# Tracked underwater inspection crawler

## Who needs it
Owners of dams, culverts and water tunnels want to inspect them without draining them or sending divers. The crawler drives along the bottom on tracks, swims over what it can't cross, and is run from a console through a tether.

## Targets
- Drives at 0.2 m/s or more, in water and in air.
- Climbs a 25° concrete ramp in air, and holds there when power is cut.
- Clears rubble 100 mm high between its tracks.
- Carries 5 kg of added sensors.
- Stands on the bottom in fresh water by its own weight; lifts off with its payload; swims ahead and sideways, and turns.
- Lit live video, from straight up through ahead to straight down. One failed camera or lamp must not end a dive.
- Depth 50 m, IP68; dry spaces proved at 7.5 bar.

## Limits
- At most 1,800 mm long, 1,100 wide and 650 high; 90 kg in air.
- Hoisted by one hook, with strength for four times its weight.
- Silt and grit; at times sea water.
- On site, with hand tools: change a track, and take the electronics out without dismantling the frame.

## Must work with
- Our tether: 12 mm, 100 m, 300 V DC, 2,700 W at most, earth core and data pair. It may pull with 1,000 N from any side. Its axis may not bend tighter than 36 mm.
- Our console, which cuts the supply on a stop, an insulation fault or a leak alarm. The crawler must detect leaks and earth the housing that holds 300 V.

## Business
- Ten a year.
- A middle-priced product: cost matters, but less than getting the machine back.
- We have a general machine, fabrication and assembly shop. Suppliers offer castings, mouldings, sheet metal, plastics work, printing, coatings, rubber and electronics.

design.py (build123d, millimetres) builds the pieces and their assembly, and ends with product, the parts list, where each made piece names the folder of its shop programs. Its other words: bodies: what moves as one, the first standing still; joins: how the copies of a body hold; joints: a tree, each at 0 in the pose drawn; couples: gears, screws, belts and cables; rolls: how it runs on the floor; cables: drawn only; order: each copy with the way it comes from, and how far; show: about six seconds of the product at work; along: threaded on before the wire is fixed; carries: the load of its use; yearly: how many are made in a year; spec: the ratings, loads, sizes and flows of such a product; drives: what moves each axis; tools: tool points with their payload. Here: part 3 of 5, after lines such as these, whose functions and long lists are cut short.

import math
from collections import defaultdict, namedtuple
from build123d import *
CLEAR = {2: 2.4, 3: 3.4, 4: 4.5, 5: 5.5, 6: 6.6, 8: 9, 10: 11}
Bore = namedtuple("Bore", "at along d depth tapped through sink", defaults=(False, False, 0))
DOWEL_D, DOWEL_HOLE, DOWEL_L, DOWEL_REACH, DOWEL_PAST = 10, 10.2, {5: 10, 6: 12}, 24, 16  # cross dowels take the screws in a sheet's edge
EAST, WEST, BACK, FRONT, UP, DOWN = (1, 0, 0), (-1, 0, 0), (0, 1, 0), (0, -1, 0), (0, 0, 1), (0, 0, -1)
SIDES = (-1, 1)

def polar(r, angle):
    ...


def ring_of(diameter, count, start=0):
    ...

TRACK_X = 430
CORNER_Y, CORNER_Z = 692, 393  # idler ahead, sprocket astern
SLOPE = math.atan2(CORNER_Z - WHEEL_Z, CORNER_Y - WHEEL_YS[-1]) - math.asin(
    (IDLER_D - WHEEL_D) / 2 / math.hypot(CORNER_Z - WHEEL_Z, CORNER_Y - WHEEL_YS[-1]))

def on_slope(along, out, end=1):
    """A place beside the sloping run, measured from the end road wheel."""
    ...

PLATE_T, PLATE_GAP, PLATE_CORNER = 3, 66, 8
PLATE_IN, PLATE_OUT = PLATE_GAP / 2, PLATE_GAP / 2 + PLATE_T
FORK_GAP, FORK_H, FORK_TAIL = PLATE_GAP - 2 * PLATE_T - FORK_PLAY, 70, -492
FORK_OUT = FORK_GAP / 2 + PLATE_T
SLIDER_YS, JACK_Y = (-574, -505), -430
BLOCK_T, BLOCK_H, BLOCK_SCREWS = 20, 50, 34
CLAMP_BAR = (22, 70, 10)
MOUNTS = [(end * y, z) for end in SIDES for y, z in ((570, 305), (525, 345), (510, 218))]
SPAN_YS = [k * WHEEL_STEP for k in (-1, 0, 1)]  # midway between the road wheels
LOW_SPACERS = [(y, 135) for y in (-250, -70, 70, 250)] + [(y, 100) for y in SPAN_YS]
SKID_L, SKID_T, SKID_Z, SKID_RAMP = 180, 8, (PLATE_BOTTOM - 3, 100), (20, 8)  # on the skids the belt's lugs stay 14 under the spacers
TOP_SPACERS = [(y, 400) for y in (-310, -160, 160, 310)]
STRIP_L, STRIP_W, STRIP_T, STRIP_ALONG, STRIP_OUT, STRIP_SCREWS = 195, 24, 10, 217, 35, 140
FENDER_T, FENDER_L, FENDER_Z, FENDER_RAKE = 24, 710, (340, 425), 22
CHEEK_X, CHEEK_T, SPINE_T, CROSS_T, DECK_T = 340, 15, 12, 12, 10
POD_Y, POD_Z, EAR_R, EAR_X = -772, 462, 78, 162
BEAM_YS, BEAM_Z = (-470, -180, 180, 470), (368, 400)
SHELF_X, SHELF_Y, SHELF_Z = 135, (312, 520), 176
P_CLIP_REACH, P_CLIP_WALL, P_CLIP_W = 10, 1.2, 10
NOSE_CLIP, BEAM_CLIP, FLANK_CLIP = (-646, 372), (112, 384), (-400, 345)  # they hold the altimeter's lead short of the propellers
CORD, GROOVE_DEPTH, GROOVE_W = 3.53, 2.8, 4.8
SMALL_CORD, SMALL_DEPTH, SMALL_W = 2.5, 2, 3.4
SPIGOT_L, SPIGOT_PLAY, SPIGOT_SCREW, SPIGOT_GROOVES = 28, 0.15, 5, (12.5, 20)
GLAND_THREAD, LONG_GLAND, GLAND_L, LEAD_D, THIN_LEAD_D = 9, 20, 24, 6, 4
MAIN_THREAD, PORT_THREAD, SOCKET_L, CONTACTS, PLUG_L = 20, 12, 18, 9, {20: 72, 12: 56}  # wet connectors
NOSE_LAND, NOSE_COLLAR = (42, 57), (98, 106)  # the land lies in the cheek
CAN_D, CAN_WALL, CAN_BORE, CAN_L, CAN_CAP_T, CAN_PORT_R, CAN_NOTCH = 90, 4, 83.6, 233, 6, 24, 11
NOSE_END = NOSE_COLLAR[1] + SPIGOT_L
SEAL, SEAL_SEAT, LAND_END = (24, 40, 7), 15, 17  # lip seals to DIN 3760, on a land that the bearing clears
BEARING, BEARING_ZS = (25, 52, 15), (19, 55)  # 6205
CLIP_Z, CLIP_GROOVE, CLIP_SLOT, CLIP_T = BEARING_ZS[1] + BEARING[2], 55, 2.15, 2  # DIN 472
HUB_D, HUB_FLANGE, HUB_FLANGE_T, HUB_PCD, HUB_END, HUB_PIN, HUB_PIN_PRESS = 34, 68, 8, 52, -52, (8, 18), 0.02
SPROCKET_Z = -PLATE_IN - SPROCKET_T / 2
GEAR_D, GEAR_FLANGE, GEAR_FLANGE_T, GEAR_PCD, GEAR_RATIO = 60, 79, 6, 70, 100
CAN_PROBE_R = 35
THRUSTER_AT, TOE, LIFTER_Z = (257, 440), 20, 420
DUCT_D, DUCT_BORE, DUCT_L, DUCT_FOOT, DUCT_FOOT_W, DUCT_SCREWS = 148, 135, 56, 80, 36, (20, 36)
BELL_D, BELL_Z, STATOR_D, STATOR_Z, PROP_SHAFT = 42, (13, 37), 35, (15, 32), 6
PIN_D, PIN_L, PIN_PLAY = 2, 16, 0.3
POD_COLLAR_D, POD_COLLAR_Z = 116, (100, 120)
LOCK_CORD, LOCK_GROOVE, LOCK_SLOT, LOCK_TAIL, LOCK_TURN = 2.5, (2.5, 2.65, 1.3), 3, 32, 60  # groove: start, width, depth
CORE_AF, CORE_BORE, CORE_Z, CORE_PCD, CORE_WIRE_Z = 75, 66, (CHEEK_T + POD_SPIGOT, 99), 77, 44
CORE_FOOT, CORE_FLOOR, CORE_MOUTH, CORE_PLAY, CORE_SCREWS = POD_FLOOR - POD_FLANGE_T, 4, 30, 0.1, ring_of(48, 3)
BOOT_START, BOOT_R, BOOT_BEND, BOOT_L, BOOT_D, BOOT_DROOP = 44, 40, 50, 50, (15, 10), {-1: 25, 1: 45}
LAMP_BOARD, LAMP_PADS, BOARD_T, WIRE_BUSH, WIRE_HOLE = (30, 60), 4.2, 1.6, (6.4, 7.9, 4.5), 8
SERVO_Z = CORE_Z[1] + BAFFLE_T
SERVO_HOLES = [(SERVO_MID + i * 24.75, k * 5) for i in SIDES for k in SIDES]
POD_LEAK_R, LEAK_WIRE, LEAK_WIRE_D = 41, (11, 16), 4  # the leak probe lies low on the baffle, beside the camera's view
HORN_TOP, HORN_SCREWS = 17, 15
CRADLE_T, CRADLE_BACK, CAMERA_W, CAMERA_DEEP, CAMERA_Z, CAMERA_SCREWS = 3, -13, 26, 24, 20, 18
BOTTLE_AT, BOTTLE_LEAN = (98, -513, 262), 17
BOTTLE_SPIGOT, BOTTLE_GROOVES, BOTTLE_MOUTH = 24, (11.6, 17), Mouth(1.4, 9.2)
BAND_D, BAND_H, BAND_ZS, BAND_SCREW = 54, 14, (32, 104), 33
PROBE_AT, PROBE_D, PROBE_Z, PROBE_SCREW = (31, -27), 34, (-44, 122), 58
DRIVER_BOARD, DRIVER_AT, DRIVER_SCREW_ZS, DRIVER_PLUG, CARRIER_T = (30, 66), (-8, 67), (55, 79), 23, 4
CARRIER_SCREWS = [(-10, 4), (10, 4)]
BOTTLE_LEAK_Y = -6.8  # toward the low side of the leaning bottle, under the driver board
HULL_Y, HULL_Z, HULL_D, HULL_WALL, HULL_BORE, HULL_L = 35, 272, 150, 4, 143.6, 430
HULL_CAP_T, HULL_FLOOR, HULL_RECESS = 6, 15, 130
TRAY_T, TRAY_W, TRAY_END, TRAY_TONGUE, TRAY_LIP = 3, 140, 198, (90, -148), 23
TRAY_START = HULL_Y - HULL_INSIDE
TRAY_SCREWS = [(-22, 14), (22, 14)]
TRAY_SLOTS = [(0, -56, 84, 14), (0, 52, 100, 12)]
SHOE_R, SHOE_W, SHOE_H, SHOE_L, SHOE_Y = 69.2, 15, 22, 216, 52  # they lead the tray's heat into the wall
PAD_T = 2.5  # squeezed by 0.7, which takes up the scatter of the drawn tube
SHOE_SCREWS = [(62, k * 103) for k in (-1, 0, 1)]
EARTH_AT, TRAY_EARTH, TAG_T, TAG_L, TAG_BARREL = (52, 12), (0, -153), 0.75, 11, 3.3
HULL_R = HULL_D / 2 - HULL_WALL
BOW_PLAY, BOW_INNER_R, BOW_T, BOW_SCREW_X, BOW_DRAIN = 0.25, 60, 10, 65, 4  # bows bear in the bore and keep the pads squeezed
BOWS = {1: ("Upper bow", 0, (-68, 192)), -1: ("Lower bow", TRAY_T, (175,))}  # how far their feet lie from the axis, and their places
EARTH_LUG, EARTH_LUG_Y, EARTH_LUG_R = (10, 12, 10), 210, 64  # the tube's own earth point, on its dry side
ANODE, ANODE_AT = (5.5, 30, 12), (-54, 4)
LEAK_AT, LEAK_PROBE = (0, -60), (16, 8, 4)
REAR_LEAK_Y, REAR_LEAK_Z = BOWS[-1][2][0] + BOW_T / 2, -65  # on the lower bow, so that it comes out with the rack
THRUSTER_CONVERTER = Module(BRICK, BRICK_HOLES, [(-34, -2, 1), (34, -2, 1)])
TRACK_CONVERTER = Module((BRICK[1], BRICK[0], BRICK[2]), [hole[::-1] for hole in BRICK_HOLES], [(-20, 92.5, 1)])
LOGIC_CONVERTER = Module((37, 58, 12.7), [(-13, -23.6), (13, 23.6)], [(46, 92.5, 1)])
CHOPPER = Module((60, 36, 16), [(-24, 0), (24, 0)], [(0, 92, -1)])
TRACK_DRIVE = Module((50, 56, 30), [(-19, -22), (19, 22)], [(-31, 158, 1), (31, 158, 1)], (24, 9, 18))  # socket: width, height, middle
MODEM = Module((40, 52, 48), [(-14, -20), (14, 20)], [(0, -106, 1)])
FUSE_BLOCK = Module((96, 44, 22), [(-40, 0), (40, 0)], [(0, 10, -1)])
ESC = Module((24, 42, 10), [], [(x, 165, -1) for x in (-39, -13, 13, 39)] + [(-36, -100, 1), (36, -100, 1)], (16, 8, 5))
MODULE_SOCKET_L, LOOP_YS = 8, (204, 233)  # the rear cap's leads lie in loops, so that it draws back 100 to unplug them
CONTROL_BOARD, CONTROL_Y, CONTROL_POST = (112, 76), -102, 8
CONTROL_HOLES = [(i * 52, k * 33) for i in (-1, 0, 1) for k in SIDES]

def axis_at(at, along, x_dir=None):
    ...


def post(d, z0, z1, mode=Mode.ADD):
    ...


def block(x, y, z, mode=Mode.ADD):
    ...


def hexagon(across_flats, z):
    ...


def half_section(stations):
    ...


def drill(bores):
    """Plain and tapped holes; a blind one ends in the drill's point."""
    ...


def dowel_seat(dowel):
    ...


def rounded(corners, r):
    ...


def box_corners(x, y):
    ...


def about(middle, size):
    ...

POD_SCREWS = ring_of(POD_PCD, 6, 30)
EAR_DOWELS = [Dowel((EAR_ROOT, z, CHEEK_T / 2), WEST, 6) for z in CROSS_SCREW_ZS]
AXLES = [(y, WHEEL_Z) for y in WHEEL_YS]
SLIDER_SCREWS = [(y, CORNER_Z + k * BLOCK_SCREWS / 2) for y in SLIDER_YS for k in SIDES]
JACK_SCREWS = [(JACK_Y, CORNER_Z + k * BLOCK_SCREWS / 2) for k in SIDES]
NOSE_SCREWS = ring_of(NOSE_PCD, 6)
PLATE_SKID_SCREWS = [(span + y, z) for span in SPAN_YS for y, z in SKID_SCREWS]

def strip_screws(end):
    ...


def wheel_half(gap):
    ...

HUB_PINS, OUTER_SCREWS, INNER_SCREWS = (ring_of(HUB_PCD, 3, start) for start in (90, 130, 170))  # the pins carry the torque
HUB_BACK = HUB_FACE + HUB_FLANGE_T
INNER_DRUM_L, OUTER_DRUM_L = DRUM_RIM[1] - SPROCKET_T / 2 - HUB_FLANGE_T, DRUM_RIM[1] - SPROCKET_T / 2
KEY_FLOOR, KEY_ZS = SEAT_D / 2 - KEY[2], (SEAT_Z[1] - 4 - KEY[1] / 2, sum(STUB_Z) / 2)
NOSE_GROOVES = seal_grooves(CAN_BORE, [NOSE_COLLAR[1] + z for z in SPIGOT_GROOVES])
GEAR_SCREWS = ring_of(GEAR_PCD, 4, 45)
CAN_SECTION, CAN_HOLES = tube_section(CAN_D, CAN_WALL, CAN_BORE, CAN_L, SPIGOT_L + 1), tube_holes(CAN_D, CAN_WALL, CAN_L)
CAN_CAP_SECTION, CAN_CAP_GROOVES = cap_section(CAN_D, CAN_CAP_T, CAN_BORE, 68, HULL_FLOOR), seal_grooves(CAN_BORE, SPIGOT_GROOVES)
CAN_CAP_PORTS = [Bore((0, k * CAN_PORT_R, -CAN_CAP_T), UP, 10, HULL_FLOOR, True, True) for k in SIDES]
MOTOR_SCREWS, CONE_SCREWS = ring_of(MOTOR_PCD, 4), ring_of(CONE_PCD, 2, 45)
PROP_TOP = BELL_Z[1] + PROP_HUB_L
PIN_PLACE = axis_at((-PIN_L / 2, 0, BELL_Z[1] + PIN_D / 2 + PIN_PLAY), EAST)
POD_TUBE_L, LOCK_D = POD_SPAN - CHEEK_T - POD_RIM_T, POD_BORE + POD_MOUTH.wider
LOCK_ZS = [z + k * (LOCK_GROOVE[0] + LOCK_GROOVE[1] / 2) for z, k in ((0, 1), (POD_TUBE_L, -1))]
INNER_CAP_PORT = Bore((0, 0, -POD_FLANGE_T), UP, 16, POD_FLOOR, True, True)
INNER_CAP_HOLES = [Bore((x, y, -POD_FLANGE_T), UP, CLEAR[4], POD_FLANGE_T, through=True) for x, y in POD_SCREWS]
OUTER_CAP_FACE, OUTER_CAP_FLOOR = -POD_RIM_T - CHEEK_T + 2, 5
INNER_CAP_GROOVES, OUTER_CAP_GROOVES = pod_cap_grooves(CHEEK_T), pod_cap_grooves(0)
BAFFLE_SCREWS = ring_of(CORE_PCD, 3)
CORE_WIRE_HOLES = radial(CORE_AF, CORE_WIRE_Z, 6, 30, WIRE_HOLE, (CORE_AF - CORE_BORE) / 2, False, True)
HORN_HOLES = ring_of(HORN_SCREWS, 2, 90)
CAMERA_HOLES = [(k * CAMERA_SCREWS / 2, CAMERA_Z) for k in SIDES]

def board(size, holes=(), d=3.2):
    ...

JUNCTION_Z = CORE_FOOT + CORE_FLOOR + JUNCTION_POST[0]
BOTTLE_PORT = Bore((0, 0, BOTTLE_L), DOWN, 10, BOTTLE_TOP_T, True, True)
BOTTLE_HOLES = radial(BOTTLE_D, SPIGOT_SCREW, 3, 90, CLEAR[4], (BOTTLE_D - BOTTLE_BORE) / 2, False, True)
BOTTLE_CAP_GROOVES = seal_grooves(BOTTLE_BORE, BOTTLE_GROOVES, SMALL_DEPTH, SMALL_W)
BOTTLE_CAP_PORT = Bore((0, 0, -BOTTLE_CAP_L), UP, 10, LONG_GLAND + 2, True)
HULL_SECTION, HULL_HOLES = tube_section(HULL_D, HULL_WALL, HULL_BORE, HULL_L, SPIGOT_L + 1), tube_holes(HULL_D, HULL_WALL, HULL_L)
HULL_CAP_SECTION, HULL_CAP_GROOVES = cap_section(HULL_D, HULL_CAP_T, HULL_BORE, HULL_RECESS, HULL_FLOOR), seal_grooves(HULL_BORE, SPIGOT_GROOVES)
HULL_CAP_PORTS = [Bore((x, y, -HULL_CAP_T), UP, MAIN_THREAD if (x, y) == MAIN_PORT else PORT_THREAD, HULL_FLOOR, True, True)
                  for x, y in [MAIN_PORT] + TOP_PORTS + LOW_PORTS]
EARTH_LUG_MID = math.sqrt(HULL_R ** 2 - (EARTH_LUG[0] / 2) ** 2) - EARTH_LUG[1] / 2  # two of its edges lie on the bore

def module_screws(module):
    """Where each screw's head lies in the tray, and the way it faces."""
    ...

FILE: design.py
MODULES = {"Fuse block": FUSE_BLOCK, "Brake chopper": CHOPPER, "Thruster converter": THRUSTER_CONVERTER, "Track converter": TRACK_CONVERTER,
           "Logic converter": LOGIC_CONVERTER, "Track drive": TRACK_DRIVE, "Tether modem": MODEM, "Thruster controller": ESC}
TRAY_HOLES = [Bore(at, (0, 0, -way[2]), CLEAR[3], TRAY_T, False, True, 6.9) for m in MODULES.values() for at, way in module_screws(m)]
TRAY_HOLES += [Bore((*TRAY_EARTH, 0), DOWN, 4, TRAY_T, True, True)]
TRAY_HOLES += [Bore((x, CONTROL_Y + y, 0), DOWN, 3, TRAY_T, True, True) for x, y in CONTROL_HOLES]
TRAY_SHOE_SCREWS = [(side * x, SHOE_Y + y, 0) for side in SIDES for x, y in SHOE_SCREWS]
BOW_SCREWS = {face: [(side * BOW_SCREW_X, y, 0) for side in SIDES for y in ys] for face, (_, _, ys) in BOWS.items()}
TRAY_HOLES += [Bore(at, DOWN, CLEAR[3], TRAY_T, through=True) for at in TRAY_SHOE_SCREWS + BOW_SCREWS[1] + BOW_SCREWS[-1]]
TRAY_LIP_HOLES = [Bore((x, TRAY_START, z), BACK, CLEAR[4], TRAY_T, through=True) for x, z in TRAY_SCREWS]


def tray_blank(start):
    """The tray seen from above, with its tongue running out to start."""
    half, tongue, neck = TRAY_W / 2, TRAY_TONGUE[0] / 2, TRAY_TONGUE[1]
    with BuildSketch() as sketch:
        add(rounded([(-tongue, start), (tongue, start), (tongue, neck), (half, neck), (half, TRAY_END), (-half, TRAY_END), (-half, neck), (-tongue, neck)], 0))
        fillet([v for v in sketch.vertices() if v.Y > start + 1], 4)
        for x, y, length, width in TRAY_SLOTS:
            with Locations((x, y)):
                SlotOverall(length, width, mode=Mode.SUBTRACT)
    return sketch.sketch


def make_tray():
    bend = TRAY_START + 2 * TRAY_T
    with BuildPart() as tray:
        extrude(tray_blank(bend), TRAY_T, dir=DOWN)
        with BuildSketch(Plane.YZ):
            with BuildLine():
                Polyline((TRAY_START, TRAY_T), (TRAY_START, TRAY_LIP), (TRAY_START + TRAY_T, TRAY_LIP), (TRAY_START + TRAY_T, TRAY_T))
                RadiusArc((TRAY_START + TRAY_T, TRAY_T), (bend, 0), -TRAY_T)
                Line((bend, 0), (bend, -TRAY_T))
                RadiusArc((bend, -TRAY_T), (TRAY_START, TRAY_T), 2 * TRAY_T)
            make_face()
        extrude(amount=TRAY_TONGUE[0] / 2, both=True)
        drill(TRAY_HOLES + TRAY_LIP_HOLES)
    return tray.part


SHOE_HOLES = [Bore((x, y, -TRAY_T), DOWN, 3, 6, True) for x, y in SHOE_SCREWS]


def make_heat_shoe():
    with BuildPart() as shoe:
        with BuildSketch(Plane.XZ):
            Circle(SHOE_R)
            add(rounded(box_corners((SHOE_R - SHOE_W, SHOE_R), (-TRAY_T - SHOE_H, -TRAY_T)), 0), mode=Mode.INTERSECT)
        extrude(amount=SHOE_L / 2, both=True)
        drill(SHOE_HOLES)
    return shoe.part


def bow_outline(face):
    """The lower bow's crown is cut flat, so that water runs under it to either leak probe."""
    with BuildSketch() as sketch:
        Circle(HULL_R - BOW_PLAY)
        Circle(BOW_INNER_R, mode=Mode.SUBTRACT)
        add(rounded(box_corners(about(0, HULL_D), (BOWS[face][1], HULL_R - BOW_DRAIN * (face < 0))), 0), mode=Mode.INTERSECT)
    return sketch.sketch


def bow_holes(face):
    return [Bore((side * BOW_SCREW_X, BOWS[face][1], BOW_T / 2), BACK, 3, 8.5, True) for side in SIDES]


def bow(face):
    with BuildPart() as arch:
        extrude(bow_outline(face), BOW_T, dir=UP)
        drill(bow_holes(face))
    return arch.part


def make_upper_bow():
    return bow(1)


def make_lower_bow():
    return bow(-1)


def make_gap_pad():
    with BuildPart() as pad:
        with BuildSketch(Plane.XZ):
            Circle(SHOE_R + PAD_T)
            Circle(SHOE_R, mode=Mode.SUBTRACT)
            add(rounded(box_corners((0, HULL_D), about(-TRAY_T - SHOE_H / 2, SHOE_H - 2)), 0), mode=Mode.INTERSECT)
        extrude(amount=SHOE_L / 2 - 2, both=True)
    return pad.part


def make_module(module):
    with BuildPart() as case:
        Box(*module.size, align=(Align.CENTER, Align.CENTER, Align.MIN))
        fillet(case.edges().filter_by(Axis.Z), 2)
        chamfer(case.edges().group_by(Axis.Z)[-1], 1)
        if module.holes:
            with Locations(*module.holes):
                post(3, 0, 7, Mode.SUBTRACT)
        if module.socket:  # for the motor's keyed plug
            (width, height, middle), face = module.socket, module.size[1] / 2
            block(about(0, width), (face - 1, face + MODULE_SOCKET_L), about(middle, height))
    return case.part


def make_control_board():
    return board(CONTROL_BOARD, CONTROL_HOLES)


def make_board_post(length, stud):
    with BuildPart() as pillar:
        extrude(hexagon(5.5, 0), length)
        post(3, -stud, 0)
        post(3, length - 6, length, Mode.SUBTRACT)
    return pillar.part


def make_penetrator(shank=GLAND_THREAD):
    with BuildPart() as gland:
        post(10, -shank, 0)
        extrude(hexagon(16, 0), 7)
        revolve(half_section([(0, 7), (14, 7), (14, 13), (10, GLAND_L), (0, GLAND_L)]), Axis.Z)
        post(LEAD_D, -shank, GLAND_L, Mode.SUBTRACT)
    return gland.part


def make_socket(m):
    with BuildPart() as socket:
        post(m, -HULL_FLOOR, 0)
        extrude(hexagon(m + 7, 0), 6)
        post(m + 4, 6, SOCKET_L)
        post(m - 2, CONTACTS, SOCKET_L, Mode.SUBTRACT)
        block((m / 2 - 2, m / 2), about(0, 2), (CONTACTS, SOCKET_L))  # its key
    return socket.part


def make_plug(m):
    length = PLUG_L[m]
    with BuildPart() as plug:
        revolve(half_section([(0, CONTACTS), (m - 2.1, CONTACTS), (m - 2.1, SOCKET_L), (m + 4, SOCKET_L), (m + 4, 8), (m + 8, 8, 0.5), (m + 8, 30, 1),
                              (m + 3, 30), (m + 3, length - 14), (m - 3, length), (0, length)]), Axis.Z)
        block((m / 2 - 2.2, m / 2), about(0, 2.4), (CONTACTS, SOCKET_L), Mode.SUBTRACT)
    return plug.part


def make_leak_probe():
    with BuildPart() as probe:
        Box(*LEAK_PROBE, align=(Align.CENTER, Align.CENTER, Align.MIN))
    return probe.part


def make_port_plug(thread):
    with BuildPart() as plug:
        post(thread, -GLAND_THREAD, 0)
        extrude(hexagon(thread + 6, 0), 7)
        post(thread + 2, 7, 11)
        post(4, 8, 11, Mode.SUBTRACT)
    return plug.part


def make_cable_clip(d):
    """Its screw is at the origin, and the cable runs along y."""
    r = d / 2 + P_CLIP_WALL
    with BuildPart() as clip:
        with BuildSketch(Plane.XZ):
            add(rounded(box_corners((-P_CLIP_W / 2, P_CLIP_REACH), (0, 2 * P_CLIP_WALL)), 0))
            with Locations((P_CLIP_REACH, r + 0.01)):
                Circle(r)
                Circle(d / 2, mode=Mode.SUBTRACT)
        extrude(amount=P_CLIP_W / 2, both=True)
        post(CLEAR[4], 0, r, Mode.SUBTRACT)
    return clip.part


def make_earth_tag():
    with BuildPart() as tag:
        post(8, 0, TAG_T)
        block((-1.4, 1.4), (0, 6.8), (0, TAG_T))
        post(4.3, 0, TAG_T, Mode.SUBTRACT)
        with Locations(axis_at((0, 0, TAG_BARREL / 2), BACK)):
            post(TAG_BARREL, 6.2, TAG_L)
            post(TAG_BARREL - 2 * TAG_T, 6.2, TAG_L, Mode.SUBTRACT)
    return tag.part


# ================================================================ standard parts
HEADS = {  # head diameter or width across flats, head height, key
    "ISO4762": {2: (3.8, 2, 1.5), 3: (5.5, 3, 2.5), 4: (7, 4, 3), 5: (8.5, 5, 4), 6: (10, 6, 5)},
    "ISO7380": {3: (5.7, 1.65, 2), 4: (7.6, 2.2, 2.5), 5: (9.5, 2.75, 3), 6: (10.5, 3.3, 4), 8: (14, 4.4, 5)},
    "ISO10642": {3: (6.72, 1.86, 2)}, "ISO4017": {6: (10, 4, 0), 8: (13, 5.3, 0), 10: (16, 6.4, 0)},
    "TAPPING": {2.9: (5.5, 2.4, 2), 4.2: (8, 3.5, 3)}}
NUTS = {"ISO10511": {4: (7, 3.2, 5), 5: (8, 4.7, 6.2), 6: (10, 5.2, 7), 8: (13, 6.8, 9.2), 10: (16, 8.4, 11.4)}, "ISO4032": {10: (16, 8.4, 8.4)}}

def make_screw(standard, d, length):
    head, high, key = HEADS[standard][d]
    tip = [(0, -length), (0.2 * d, -length), (d, 0.8 * d - length)] if standard == "TAPPING" else [(0, -length), (d, -length, 0.1 * d)]
    crown = {"ISO4762": [(d, 0), (head, 0), (head, high, 0.1 * d), (0, high)], "ISO10642": [(d, -high), (head, 0), (0, 0)], "ISO4017": [(d, 0), (0, 0)],
             "ISO7380": [(d, 0), (head, 0), (head, 0.2 * high), (0.8 * head, 0.68 * high), (0.48 * head, high), (0, high)],
             "TAPPING": [(d, 0), (head, 0), (head, 0.55 * high), (0.65 * head, high), (0, high)]}[standard]
    with BuildPart() as screw:
        revolve(half_section(tip + crown), Axis.Z)
        if key:
            extrude(hexagon(key, crown[-1][1]), -0.4 * d, mode=Mode.SUBTRACT)
        else:
            extrude(hexagon(head, 0), high)
    return screw.part


def make_nut(standard, d):
    flats, high, total = NUTS[standard][d]
    with BuildPart() as nut:
        extrude(hexagon(flats, 0), high)
        post(0.92 * flats, 0, total)
        post(d, 0, total, Mode.SUBTRACT)
    return nut.part


def make_cross_dowel(m):
    with BuildPart() as dowel:
        Cylinder(DOWEL_D / 2, DOWEL_L[m])
        chamfer(dowel.edges().filter_by(GeomType.CIRCLE), 0.5)
        Cylinder(m / 2, 2 * DOWEL_D, rotation=(0, 90, 0), mode=Mode.SUBTRACT)
        block(about(0, 2 * DOWEL_D), about(0, 1.5), about(DOWEL_L[m] / 2, 3), Mode.SUBTRACT)
    return dowel.part


def make_ring(bore, outside, t):
    with BuildPart() as ring:
        post(outside, 0, t)
        post(bore, 0, t, Mode.SUBTRACT)
    return ring.part


def make_bearing_ring(bore, outside):
    with BuildPart() as ring:
        revolve(half_section([(bore, 0, 0.6), (outside, 0, 0.6), (outside, BEARING[2], 0.6), (bore, BEARING[2], 0.6)]), Axis.Z)
    return ring.part


def make_o_ring(bore, cord):
    with BuildPart() as ring:
        Torus((bore + cord) / 2, cord / 2)
    return ring.part


# Screws that go into metal or cross dowels are set with medium thread-locker that suits plastics; through bolts have lock nuts.
# The wet screws of the aluminium tubes are set in PTFE barrier compound instead, on anodised seats; the housing's bear on nylon washers.
# Earth screws lie inside the seals and go in dry, on toothed washers. Only their seats and those of the anodes are bared.
SCREWS = {
    "Frame screw M6": ("ISO7380", 6, 50), "Frame screw M5": ("ISO7380", 5, 45), "Float bolt": ("ISO4762", 5, 45), "Long float bolt": ("ISO4762", 5, 100),
    "Pin screw": ("ISO7380", 6, 55), "Rail bolt": ("ISO7380", 5, 40), "Brace bolt": ("ISO7380", 6, 25), "Weight bolt": ("ISO4017", 6, 30),
    "Saddle bolt": ("ISO4762", 6, 65), "Lifting bolt": ("ISO4017", 8, 30), "Grip bolt": ("ISO4017", 10, 45), "Fairlead bolt": ("ISO4762", 6, 80),
    "Bracket bolt": ("ISO4762", 5, 40), "Band screw": ("ISO4762", 4, 25), "Clip screw": ("ISO7380", 4, 20), "Plate screw": ("ISO7380", 6, 16),
    "Slider screw": ("ISO4017", 6, 20), "Clamp screw": ("ISO4017", 6, 30), "Fender screw": ("ISO7380", 6, 40), "Axle screw": ("ISO7380", 8, 16),
    "Strip screw": ("ISO7380", 5, 20), "Mount bolt": ("ISO4017", 8, 75), "Jack screw": ("ISO4017", 10, 100), "Shaft screw": ("ISO4017", 8, 20),
    "Flange screw": ("ISO7380", 6, 12), "Sprocket screw": ("ISO7380", 5, 40), "Drum screw": ("ISO7380", 5, 25), "Gearbox screw": ("ISO4762", 4, 16),
    "Tube screw": ("ISO7380", 4, 10), "Earth screw": ("ISO7380", 4, 8), "Pod screw": ("ISO7380", 4, 30), "Seal screw": ("ISO7380", 4, 6),
    "Screw M3x12": ("ISO4762", 3, 12), "Screw M3x10": ("ISO7380", 3, 10), "Screw M3x8": ("ISO7380", 3, 8), "Screw M3x6": ("ISO7380", 3, 6),
    "Module screw": ("ISO10642", 3, 8), "Anode screw": ("ISO7380", 5, 20), "Lead clip screw": ("ISO7380", 4, 25),
    "Camera screw": ("ISO4762", 2, 6), "Foot screw": ("TAPPING", 4.2, 19), "Long foot screw": ("TAPPING", 4.2, 25),
    "Tapping screw": ("TAPPING", 2.9, 13), "Board screw": ("TAPPING", 2.9, 9.5)}
LOCK_NUTS = {**{f"Lock nut M{d}": ("ISO10511", d) for d in NUTS["ISO10511"]}, "Jack nut": ("ISO4032", 10)}
WASHERS = {"Float washer": (5.3, 25, 1), "Mount washer": (8.4, 24, 2), "Shaft washer": (8.4, 23, 4), "Toothed washer": (4.3, 8, 0.5),
           "Washer M4": (4.3, 9, 0.8), "Washer M5": (5.3, 10, 1), "Washer M6": (6.4, 12, 1.6), "Washer M8": (8.4, 16, 1.6), "Nylon washer": (4.3, 9, 0.8),
           "Large washer M5": (5.3, 15, 1), "Large washer M6": (6.4, 18, 1.6), "Large washer M10": (10.5, 30, 2.5)}
O_RINGS = {"Drive O-ring": (NOSE_GROOVES[0][0], CORD), "Pod O-ring": (OUTER_CAP_GROOVES[0][0], SMALL_CORD),  # as stretched on the groove's root
           "Housing O-ring": (HULL_CAP_GROOVES[0][0], CORD), "Bottle O-ring": (BOTTLE_CAP_GROOVES[0][0], SMALL_CORD)}
O_RING_BORES = {"Drive O-ring": 75.79, "Pod O-ring": 91, "Housing O-ring": 136.12, "Bottle O-ring": 33}  # AS568 -234 and -253, and two metric ones

# ================================================================ where each copy goes, and in which order
PLACES, BODIES, JOINS, JOINTS, DRIVES, COUPLES = defaultdict(list), defaultdict(list, frame=[]), [], [], [], []


def listed(v):
    return [round(c, 4) for c in v]


class Unit:
    """Something that is built aside, in a frame of its own."""

    def __init__(self, name, frame=Location(), body="frame"):
        self.name, self.frame, self.body, self.steps = name, frame, body, []

    def point(self, p):
        return listed((self.frame * Pos(*p)).position)

    def way(self, v):
        return listed((self.frame * Pos(*v)).position - self.frame.position)

    def copy(self, piece, place=Location(), body=None):
        PLACES[piece].append(self.frame * place)
        name = f"{piece}-{len(PLACES[piece])}"
        BODIES[body or self.body].append(name)
        return name

    def step(self, names, way=None, travel=None, **how):
        self.steps.append({"put": names, **({"from": self.way(way), "travel": travel} if way else {}), **how})
        return names[0] if len(names) == 1 else names

    def put(self, piece, places=Location(), way=None, travel=None, body=None, **how):
        return self.step([self.copy(piece, p, body) for p in (places if isinstance(places, list) else [places])], way, travel, **how)

    def fit(self, piece, points, way, body=None, washer=None, path=None):
        """Screws, nuts and washers, which come in along their own axes."""
        if washer:
            self.fit(washer, points, way, body, path=path)
            points = [Vector(p) + Vector(way) * WASHERS[washer][2] for p in points]
        places = [axis_at(p, way) for p in points]
        if path:
            return self.put(piece, places, body=body, path=path)
        return self.put(piece, places, way, SCREWS[piece][2] + 2 if piece in SCREWS else 15, body)

    def fit_radial(self, holes, shift=0, washer=None):
        for h in holes:
            self.fit("Tube screw", [Vector(h.at) + Vector(0, 0, shift)], -Vector(h.along), washer=washer)

    def frame_screws(self, m, points, way):
        self.fit(f"Frame screw M{m}", points, way, washer=f"Large washer M{m}")

    def plate(self, piece, place, dowels, way=None, travel=None):
        """A plate of the frame, and its cross dowels."""
        self.put(piece, place, way, travel)
        for m in sorted({d.m for d in dowels}):
            self.put(f"Cross dowel M{m}", [place * axis_at(dowel_seat(d), UP, d.along) for d in dowels if d.m == m],
                     (place * Pos(*UP)).position - place.position, 20)

    def earth(self, place, travel=35):
        z = 0
        for piece, thick in (("Toothed washer", WASHERS["Toothed washer"][2]), ("Earth tag", TAG_T), ("Earth screw", 0)):
            self.put(piece, place * Pos(0, 0, z), UP, travel)
            z += thick

    def seal(self, piece, grooves, frame=Location()):
        for _, z, width in grooves:
            self.put(piece, frame * Pos(0, 0, z + width / 2), in_place="opened")  # stretched over the spigot into its groove

    def take(self, unit, way=None, travel=None, **how):
        self.steps.append({"group": unit.name, "steps": unit.steps})
        self.step(["@" + unit.name], way, travel, **how)

    def hinge(self, name, at=(0, 0, 0), axis=UP, **more):
        JOINTS.append({"name": name, "type": "hinge", "on": "frame", "moves": name, "at": self.point(at), "axis": self.way(axis), **more})


FLIP = Rot(0, 180, 0)
CONTROL_PLACE = Pos(0, CONTROL_Y, -TRAY_T - CONTROL_POST) * FLIP
HAND = {-1: "left", 1: "right"}
END = {-1: "front", 1: "rear"}


def upright(x, t):
    """A side-view plate of thickness t whose middle stands at x."""
    return Plane.YZ.offset(x - t / 2).location


def across(y, t):
    return Plane.XZ.offset(-y - t / 2).location


def quartered(side, end, z, t):
    """A plate drawn for the right rear quarter, turned over or round into another."""
    return axis_at((0, 0, z if side * end > 0 else z + t), (0, 0, side * end), (side, 0, 0))


def rack():
    """The tray on the front cap, and all that it carries."""
    unit = Unit("rack", Pos(0, 0, HULL_Z))
    tray = unit.put("Tray", Location(), BACK, 30)
    unit.put("Tube screw", [axis_at((x, TRAY_START + TRAY_T, z), BACK) for x, z in TRAY_SCREWS], path=[[0, 35, 0], [0, 0, 80]])
    unit.earth(Pos(*TRAY_EARTH) * Rot(0, 0, -90))
    for name, module in MODULES.items():
        for x, y, side in module.places:
            turn = Rot(0, 0, 180 if module.socket and y < 0 else 0)  # a socket faces the nearer cap
            copy = unit.put(name, (Pos(x, y, 0) if side > 0 else Pos(x, y, -TRAY_T) * FLIP) * turn, (0, 0, side), 80)
            if not module.holes:
                JOINS.append([copy, tray, "glue"])  # thermal adhesive tape
        if module.holes:
            unit.fit("Module screw", [at for at, _ in module_screws(module)], module_screws(module)[0][1])
    for side in SIDES:
        shoe, place = Unit(f"{HAND[side]} heat shoe", unit.frame), axis_at((0, SHOE_Y, 0), UP, (side, 0, 0))
        JOINS.append([shoe.put("Heat shoe", place), shoe.put("Gap pad", place, (side, 0, 0), 10), "glue"])
        unit.take(shoe, DOWN, 80)
    unit.fit("Screw M3x8", TRAY_SHOE_SCREWS, UP)
    for face, (piece, foot, ys) in BOWS.items():
        arch = unit.put(piece, [axis_at((0, y + BOW_T / 2, 0), FRONT, (face, 0, 0)) for y in ys], (0, 0, face), 80)
        unit.fit("Screw M3x10", [(x, y, foot - TRAY_T) for x, y, _ in BOW_SCREWS[face]], (0, 0, -face))
        if face < 0:
            JOINS.append([unit.put("Leak probe", axis_at((0, REAR_LEAK_Y, REAR_LEAK_Z), BACK, EAST), BACK, 25), arch, "glue"])  # self-adhesive
    unit.put("Board post", [axis_at((x, CONTROL_Y + y, -TRAY_T), DOWN) for x, y in CONTROL_HOLES], DOWN, 80)
    unit.put("Control board", CONTROL_PLACE, DOWN, 80)
    unit.fit("Screw M3x6", [(x, CONTROL_Y + y, -TRAY_T - CONTROL_POST - BOARD_T) for x, y in CONTROL_HOLES], DOWN)
    return unit


def hull_cap_frame(end):
    return axis_at((0, HULL_Y + end * HULL_L / 2, HULL_Z), (0, -end, 0), (end, 0, 0))


def hull_ports(end):
    """What is screwed into each port of a cap, and its place."""
    ahead = ["Tether socket", "Thruster socket", "Thruster socket", "Signal socket", "Signal socket", "Depth sensor", "Signal socket"]
    astern = ["Vent plug"] + ["Drive socket"] * 2 + ["Thruster socket"] * 4
    return [(piece, axis_at(hole.at, DOWN)) for piece, hole in zip(ahead if end < 0 else astern, HULL_CAP_PORTS)]


def housing():
    unit = Unit("electronics housing", axis_at((0, HULL_Y - HULL_L / 2, HULL_Z), BACK, WEST))
    floor = HULL_FLOOR - HULL_CAP_T
    tube, lug = unit.put("Housing tube"), EARTH_LUG_Y - HULL_Y + HULL_L / 2
    JOINS.append([unit.put("Earth lug", Pos(0, EARTH_LUG_MID, lug - EARTH_LUG[2]), path=[[0, 0, -10], [0, 60, 0]]), tube, "weld"])  # TIG, along both flanks
    for end in SIDES:
        cap = Unit(f"{END[end]} housing cap", hull_cap_frame(end))
        lid = cap.put("Housing cap")
        cap.seal("Housing O-ring", HULL_CAP_GROOVES)
        for piece, place in hull_ports(end):
            cap.put(piece, place, DOWN, 20)
        cap.put("Anode", axis_at((*ANODE_AT, -HULL_CAP_T), DOWN), DOWN, 25)
        cap.fit("Anode screw", [(*ANODE_AT, -HULL_CAP_T - ANODE[2])], DOWN, washer="Washer M5")
        cap.earth(Pos(*EARTH_AT, floor))
        if end < 0:
            JOINS.append([cap.put("Leak probe", Pos(*LEAK_AT, floor), UP, 25), lid, "glue"])  # self-adhesive
            cap.steps += rack().steps
        else:
            unit.earth(Pos(0, EARTH_LUG_R, lug) * Rot(0, 0, 180), 50)  # through the open rear mouth, once the rack is in
        unit.take(cap, (0, 0, end), HULL_L if end < 0 else 40)
    unit.fit_radial(HULL_HOLES, washer="Nylon washer")
    return unit


def thruster(name, frame, hand):
    unit = Unit(name, frame * Pos(0, 0, -DUCT_L / 2))
    unit.put("Duct")
    base, stator, bell = unit.step([unit.copy("Thruster motor base"), unit.copy("Thruster stator"), unit.copy("Thruster rotor", body=name)], UP, 60)
    unit.fit("Screw M3x12", [(x, y, 0) for x, y in MOTOR_SCREWS], DOWN)
    unit.put("Motor cone", Rot(180, 0, 0), DOWN, 10)
    unit.fit("Tapping screw", [(x, y, -6) for x, y in CONE_SCREWS], DOWN)
    unit.put("Drive pin", PIN_PLACE, body=name, path=[unit.way((PIN_L, 0, 0)), unit.way((0, 0, 35))])
    unit.put("Right propeller" if hand > 0 else "Left propeller", Pos(0, 0, BELL_Z[1]), UP, 35, name)
    unit.fit("Lock nut M6", [(0, 0, PROP_TOP)], UP, name)
    unit.hinge(name)
    DRIVES.append({"joint": name, "by": [stator, bell], "rated": 0.5, "peak": 0.8, "speed": 18000})  # idle speed; rated torque gives 46 N at 1,370 rpm
    return unit


def level_thruster_frame(side, end):
    s, c = math.sin(math.radians(TOE)), math.cos(math.radians(TOE))
    out = Vector(-side * s, end * c, 0)
    return axis_at((side * THRUSTER_AT[0], end * THRUSTER_AT[1], SHELF_Z + DECK_T + DUCT_FOOT), out, Vector(UP).cross(out))


def lifter_frame(side):
    return axis_at((side * (CHEEK_X - DUCT_FOOT), 0, LIFTER_Z), UP, (0, side, 0))


def drive_frame(side):
    return axis_at((side * (TRACK_X - PLATE_IN), CORNER_Y, CORNER_Z), (-side, 0, 0), (0, -side, 0))


def track_drive(side):
    track, rotor = f"{HAND[side]} track", f"{HAND[side]} motor"
    unit = Unit(f"{HAND[side]} drive", drive_frame(side))
    nose = unit.put("Bearing housing")
    for k in (1, 2):
        JOINS.append([unit.put("Lip seal", Pos(0, 0, SEAL_SEAT - (k - 1) * SEAL[2]) * FLIP, DOWN, 20), nose, "press"])
    spindle = Unit(f"{HAND[side]} spindle", unit.frame, track)
    shaft = spindle.put("Output shaft")
    for z, way in zip(BEARING_ZS, (DOWN, UP)):
        inner, outer = spindle.step([spindle.copy("Bearing inner ring", Pos(0, 0, z)), spindle.copy("Bearing outer ring", Pos(0, 0, z), "frame")], way, 80)
        JOINS.append([inner, shaft, "press"])
    spindle.put("Coupling key", axis_at((KEY_FLOOR, 0, KEY_ZS[1]), EAST, UP), EAST, 10)
    unit.take(spindle, UP, 190)
    JOINS.append([unit.put("Circlip", Pos(0, 0, CLIP_Z), UP, 70), nose, "snap"])
    unit.put("Coupling", Location(), UP, 65, track)
    parts = [unit.copy(p) for p in ("Gearbox", "Motor case", "Motor stator", "Motor brake", "Motor encoder")]
    parts += [unit.copy("Gearbox output", body=track), unit.copy("Motor rotor", body=rotor)]
    unit.step(parts, UP, 35)
    unit.fit("Gearbox screw", [(x, y, NOSE_END + GEAR_FLANGE_T) for x, y in GEAR_SCREWS], UP)
    JOINS.append([unit.put("Leak probe", Pos(0, -CAN_PROBE_R, NOSE_END + GEAR_FLANGE_T), UP, 10), parts[0], "glue"])  # self-adhesive
    unit.seal("Drive O-ring", NOSE_GROOVES)
    unit.put("Motor tube", Pos(0, 0, NOSE_COLLAR[1]), UP, 215)
    cap = Unit(f"{HAND[side]} motor cap", unit.frame * Pos(0, 0, NOSE_COLLAR[1] + CAN_L) * FLIP)
    lid = cap.put("Motor cap")
    JOINS.append([cap.put("Leak probe", Pos(0, -CAN_PROBE_R, SPIGOT_L), UP, 10), lid, "glue"])  # for a robot that leans toward this end
    cap.seal("Drive O-ring", CAN_CAP_GROOVES)
    for piece, hole in zip(("Penetrator", "Test plug"), CAN_CAP_PORTS):
        cap.put(piece, axis_at(hole.at, DOWN), DOWN, 15)
    unit.take(cap, UP, 35)
    unit.fit_radial(CAN_HOLES, NOSE_COLLAR[1])
    unit.hinge(track, axis=(0, 0, -side))
    unit.hinge(rotor, axis=(0, 0, -side))
    COUPLES.append({"follows": rotor, "drive": track, "ratio": GEAR_RATIO, "between": [parts[-1], parts[-2]], "unit": True})
    DRIVES.append({"joint": track, "by": [parts[2], parts[-1]], "rated": 30, "peak": 60, "speed": 180, "brake": True})
    return unit


def sprocket_set(side):
    unit = Unit(f"{HAND[side]} sprocket set", drive_frame(side), f"{HAND[side]} track")
    hub = unit.put("Sprocket hub")
    for x, y in HUB_PINS:
        JOINS.append([unit.put("Sprocket pin", Pos(x, y, SPROCKET_Z), DOWN, 35), hub, "press"])
    sprocket = unit.put("Sprocket", Pos(0, 0, SPROCKET_Z), DOWN, 25)
    for piece, screw, points, face, length, way in (("Outer drum", "Sprocket screw", OUTER_SCREWS, SPROCKET_Z, OUTER_DRUM_L, DOWN),
                                                    ("Inner drum", "Drum screw", INNER_SCREWS, HUB_BACK, INNER_DRUM_L, UP)):
        unit.put(piece, axis_at((0, 0, face), way, (*points[0], 0)), way, 20)
        unit.fit(screw, [(x, y, face + way[2] * length) for x, y in points], way, washer="Washer M5")
    return unit, sprocket


def track_unit(side):
    out, inward, track = (side, 0, 0), (-side, 0, 0), f"{HAND[side]} track"
    unit = Unit(f"{HAND[side]} track unit")

    def x(u):
        return side * (TRACK_X + u)

    def at(u, points):
        return [(x(u), y, z) for y, z in points]

    def side_plate(face):
        plate = Unit(f"{HAND[side]} {'outer' if face > 0 else 'inner'} plate")
        plate.put("Track plate", upright(x(face * (PLATE_IN + PLATE_T / 2)), PLATE_T))
        for end in SIDES:
            lie = Pos(*on_slope(STRIP_ALONG, STRIP_OUT, end)) * Rot(0, 0, end * math.degrees(SLOPE))
            plate.put("Guide strip", upright(x(face * (PLATE_OUT + STRIP_T / 2)), STRIP_T) * lie, (side * face, 0, 0), 10)
            plate.fit("Strip screw", at(face * (PLATE_OUT + STRIP_T), strip_screws(end)), (side * face, 0, 0))
            plate.fit("Lock nut M5", at(face * PLATE_IN, strip_screws(end)), (-side * face, 0, 0))
        plate.put("Skid", [upright(x(face * (PLATE_IN - SKID_T / 2)), SKID_T) * Pos(y, 0) for y in SPAN_YS], (-side * face, 0, 0), 15)
        plate.fit("Strip screw", at(face * PLATE_OUT, PLATE_SKID_SCREWS), (side * face, 0, 0))
        plate.fit("Lock nut M5", at(face * (PLATE_IN - SKID_T), PLATE_SKID_SCREWS), (-side * face, 0, 0), washer="Large washer M5")
        return plate

    def axle_ends(face, u, points):
        unit.fit("Axle screw", at(face * u, points), (side * face, 0, 0), washer="Washer M8")

    def fasten(face):
        way = (side * face, 0, 0)
        axle_ends(face, PLATE_OUT, AXLES + MOUNTS * (face > 0))
        unit.fit("Plate screw", at(face * PLATE_OUT, LOW_SPACERS + JACK_SCREWS + TOP_SPACERS * (face < 0)), way, washer="Washer M6")
        unit.fit("Slider screw", at(face * PLATE_OUT, SLIDER_SCREWS[2:]), way, washer="Washer M6")  # a spanner reaches the inner ones beside the cheek
        unit.put("Clamp bar", upright(x(face * (PLATE_OUT + CLAMP_BAR[2] / 2)), CLAMP_BAR[2]) * Pos(SLIDER_YS[0], CORNER_Z), way, 10)
        unit.fit("Clamp screw", at(face * (PLATE_OUT + CLAMP_BAR[2]), SLIDER_SCREWS[:2]), way)

    def roller(piece, name, centre, gap):
        roll = Unit(name, axis_at(at(0, [centre])[0], EAST), name)
        disc = roll.put(piece)
        for way in (UP, DOWN):
            JOINS.append([roll.put("Wheel bush", axis_at(Vector(way) * wheel_half(gap), way), way, 15), disc, "press"])
        roll.hinge(name)
        unit.take(roll, out, 75)
        return name, disc

    middle = upright(x(0), 0)
    unit.take(side_plate(-1))
    unit.put("Fork plate", upright(x(PLATE_T / 2 - FORK_OUT), PLATE_T), out, 10)
    unit.put("Slider block", [middle * Pos(y, CORNER_Z) for y in SLIDER_YS], out, 10)
    jack = Unit(f"{HAND[side]} jack")
    jack.put("Jack block", middle * Pos(JACK_Y, CORNER_Z))
    jack.fit("Jack nut", [(x(0), JACK_Y + BLOCK_T / 2, CORNER_Z)], BACK)
    jack.fit("Jack screw", [(x(0), SLIDER_YS[1] + BLOCK_T / 2 + SCREWS["Jack screw"][2], CORNER_Z)], BACK)
    unit.take(jack, out, 70)
    unit.put("Wheel axle", [middle * Pos(*p) for p in AXLES], out, 10)
    unit.put("Idler axle", middle * Pos(-CORNER_Y, CORNER_Z), out, 10)
    unit.put("Spacer", [axis_at(p, out) for p in at(-PLATE_IN, LOW_SPACERS + TOP_SPACERS)], out, 10)
    unit.put("Mount spacer", [axis_at(p, out) for p in at(-PLATE_IN, MOUNTS)], out, 10)
    fasten(-1)
    rollers = [roller("Road wheel", f"{HAND[side]} wheel {k + 1}", p, PLATE_GAP) for k, p in enumerate(AXLES)]
    rollers.append(roller("Idler", f"{HAND[side]} idler", (-CORNER_Y, CORNER_Z), FORK_GAP))
    unit.put("Fork plate", upright(x(FORK_OUT - PLATE_T / 2), PLATE_T), out, 10)
    for face in SIDES:
        axle_ends(face, FORK_OUT, [(-CORNER_Y, CORNER_Z)])
    unit.take(track_drive(side), inward, 60)
    unit.fit("Flange screw", at(-PLATE_IN, [(CORNER_Y + y, CORNER_Z + z) for y, z in NOSE_SCREWS]), out)
    shaft = Unit("shaft end", drive_frame(side), track)
    shaft.put("Sprocket key", axis_at((KEY_FLOOR, 0, KEY_ZS[0]), EAST, UP), EAST, 10)
    drums, sprocket = sprocket_set(side)
    shaft.take(drums, DOWN, 60)
    shaft.fit("Shaft screw", [(0, 0, HUB_END)], DOWN, washer="Shaft washer")
    unit.steps += shaft.steps
    unit.take(side_plate(1), out, 35)
    fasten(1)
    unit.put("Fender", axis_at((x(PLATE_OUT), 0, 0), out, (0, side, 0)), out, 10)
    unit.put("Fender sleeve", [axis_at(p, out) for p in at(PLATE_OUT, TOP_SPACERS)], out, 30)
    unit.fit("Fender screw", at(PLATE_OUT + FENDER_T, TOP_SPACERS), out, washer="Large washer M6")
    belt = unit.put("Rubber track", middle, in_place="wound")  # it is endless, and is levered over the slackened idler
    COUPLES.extend({"follows": name, "drive": track, "between": [disc, sprocket], "belt": belt} for name, disc in rollers)
    return unit


def pod_frame(side):
    return axis_at((side * EAR_X, POD_Y, POD_Z), (side, 0, 0), FRONT)


def pod_port(side):
    """The socket's face; x points the way that the plug's boot bends, astern and down."""
    astern, down = polar(1, BOOT_DROOP[side])
    return axis_at(INNER_CAP_PORT.at, DOWN, (-astern, side * down, 0))


def pod(side):
    tilt = f"{HAND[side]} camera"
    unit = Unit(f"{HAND[side]} pod", pod_frame(side))
    unit.put("Pod inner cap")
    unit.put("Pod socket", pod_port(side), DOWN, 15)  # first, while its tail can turn with it
    core = unit.put("Lamp core", Location(), UP, 40)
    unit.put("Junction post", [Pos(x, y, CORE_FOOT + CORE_FLOOR) for x, y in CORE_SCREWS], UP, 110)
    for hole in CORE_WIRE_HOLES:
        JOINS.append([unit.put("Wire bush", axis_at(hole.at, hole.along), -Vector(hole.along), 12), core, "glue"])
    for x, y in ring_of(CORE_AF, 6, 30):
        out = Vector(x, y).normalized()
        JOINS.append([unit.put("Lamp board", axis_at((x, y, sum(CORE_Z) / 2), out, (-y, x, 0)), out, 10), core, "glue"])  # thermal adhesive tape
    unit.put("Junction board", Pos(0, 0, JUNCTION_Z), UP, 60)
    unit.put("Screw M3x6", [Pos(x, y, JUNCTION_Z + BOARD_T) for x, y in CORE_SCREWS], UP, 60)
    unit.put("Diffuser", Pos(0, 0, CORE_Z[0]), UP, 70)
    baffle = unit.put("Baffle", Pos(0, 0, CORE_Z[1]), UP, 10)
    unit.fit("Screw M3x12", [(x, y, SERVO_Z) for x, y in BAFFLE_SCREWS], UP)
    JOINS.append([unit.put("Leak probe", Pos(0, side * POD_LEAK_R, SERVO_Z), UP, 10), baffle, "glue"])  # self-adhesive
    servo = unit.step([unit.copy("Servo case", Pos(0, 0, SERVO_Z)), unit.copy("Servo horn", Pos(0, 0, SERVO_Z), tilt)], UP, 35)
    unit.fit("Screw M3x10", [(x, y, SERVO_Z + 2.5) for x, y in SERVO_HOLES], UP)
    horn = SERVO_Z + HORN_TOP
    unit.put("Camera cradle", Pos(0, 0, horn), UP, 10, tilt)
    unit.fit("Screw M3x6", [(x, y, horn + CRADLE_T) for x, y in HORN_HOLES], UP, tilt)
    unit.put("Camera", Pos(0, 0, horn), EAST, 30, tilt)
    unit.fit("Camera screw", [(CRADLE_BACK, y, horn + z) for y, z in CAMERA_HOLES], WEST, tilt)
    unit.plate("Inner ear", unit.frame.inverse() * upright(side * (EAR_X + CHEEK_T / 2), CHEEK_T), EAR_DOWELS, UP, 170)
    unit.fit("Pod screw", [h.at for h in INNER_CAP_HOLES], DOWN)
    unit.fit("Lock nut M4", [(x, y, CHEEK_T) for x, y in POD_SCREWS], UP, washer="Washer M4")
    unit.seal("Pod O-ring", INNER_CAP_GROOVES[:2])
    tube_place = Pos(0, 0, CHEEK_T) * Rot(0, 0, LOCK_TURN)
    tube = unit.put("Pod tube", tube_place, UP, 150)
    JOINS.append([unit.put("Pod collar", Pos(0, 0, POD_COLLAR_Z[0]), UP, 80), tube, "glue"])
    lid = Unit(f"{HAND[side]} pod lid", unit.frame * Pos(0, 0, CHEEK_T + POD_TUBE_L) * FLIP)
    lid.put("Pod outer cap")
    lid.seal("Pod O-ring", OUTER_CAP_GROOVES[:2])
    unit.take(lid, UP, 30)
    for z in LOCK_ZS:
        unit.put("Locking cord", tube_place * Pos(0, 0, z), in_place="threaded")
    unit.fit("Seal screw", [(0, 0, CHEEK_T + POD_TUBE_L - OUTER_CAP_FACE)], UP)
    unit.hinge(tilt, (0, 0, horn), (0, 0, side), range=[-90, 90])
    DRIVES.append({"joint": tilt, "by": servo, "rated": 0.5, "peak": 1.5, "speed": 30})
    return unit


def leaning(x):
    return Pos(x, *BOTTLE_AT[1:]) * Rot(BOTTLE_LEAN, 0, 0)


def bottle(side):
    unit = Unit(f"{HAND[side]} bottle", leaning(side * BOTTLE_AT[0]))
    unit.put("Bottle cap")
    unit.put("Long penetrator", axis_at(BOTTLE_CAP_PORT.at, DOWN), DOWN, 25)
    unit.seal("Bottle O-ring", BOTTLE_CAP_GROOVES)
    carrier = unit.put("Board carrier", Location(), UP, 10)
    unit.fit("Tapping screw", [(x, y, BOTTLE_SPIGOT + CARRIER_T) for x, y in CARRIER_SCREWS], UP)
    JOINS.append([unit.put("Leak probe", Pos(0, BOTTLE_LEAK_Y, BOTTLE_SPIGOT + CARRIER_T), UP, 10), carrier, "glue"])  # self-adhesive
    unit.put("Lamp driver board", axis_at((0, *DRIVER_AT), BACK, WEST), BACK, 30)
    unit.fit("Board screw", [(0, DRIVER_AT[0] + BOARD_T, z) for z in DRIVER_SCREW_ZS], BACK)
    shell = Unit(f"{HAND[side]} bottle shell", unit.frame)  # the gland goes in first; then its lead's contacts are clicked into their plug
    body = shell.put("Bottle")
    shell.put("Penetrator", axis_at(BOTTLE_PORT.at, UP), UP, 15)
    unit.take(shell, UP, 110)
    unit.fit_radial(BOTTLE_HOLES)
    holder = Unit(f"{HAND[side]} bottle and bracket", leaning(0))
    band = holder.put("Right bracket" if side > 0 else "Left bracket")
    holder.take(unit, DOWN, 125)
    JOINS.append([band, body, "clamp"])
    for z in BAND_ZS[:2 if side > 0 else 1]:
        holder.fit("Band screw", [(side * (BOTTLE_AT[0] + 8), BAND_SCREW, z + BAND_H / 2)], (side, 0, 0))
        holder.fit("Lock nut M4", [(side * (BOTTLE_AT[0] - 8), BAND_SCREW, z + BAND_H / 2)], (-side, 0, 0))
    if side > 0:
        JOINS.append([band, holder.put("Altimeter", Pos(*PROBE_AT), DOWN, 105), "clamp"])
        holder.fit("Foot screw", [(PROBE_SCREW, PROBE_AT[1] - 8, z + BAND_H / 2) for z in BAND_ZS], FRONT)
    return holder


LEAD_CLIPS = [(axis_at((-SPINE_T / 2, *NOSE_CLIP), WEST, FRONT), SPINE_T),  # each clip's place, and the sheet that it is bolted to
              (axis_at((BEAM_CLIP[0], BEAM_YS[0] - CROSS_T / 2, BEAM_CLIP[1]), FRONT, DOWN), CROSS_T),
              (axis_at((SPINE_T / 2, *FLANK_CLIP), EAST, DOWN), SPINE_T)]
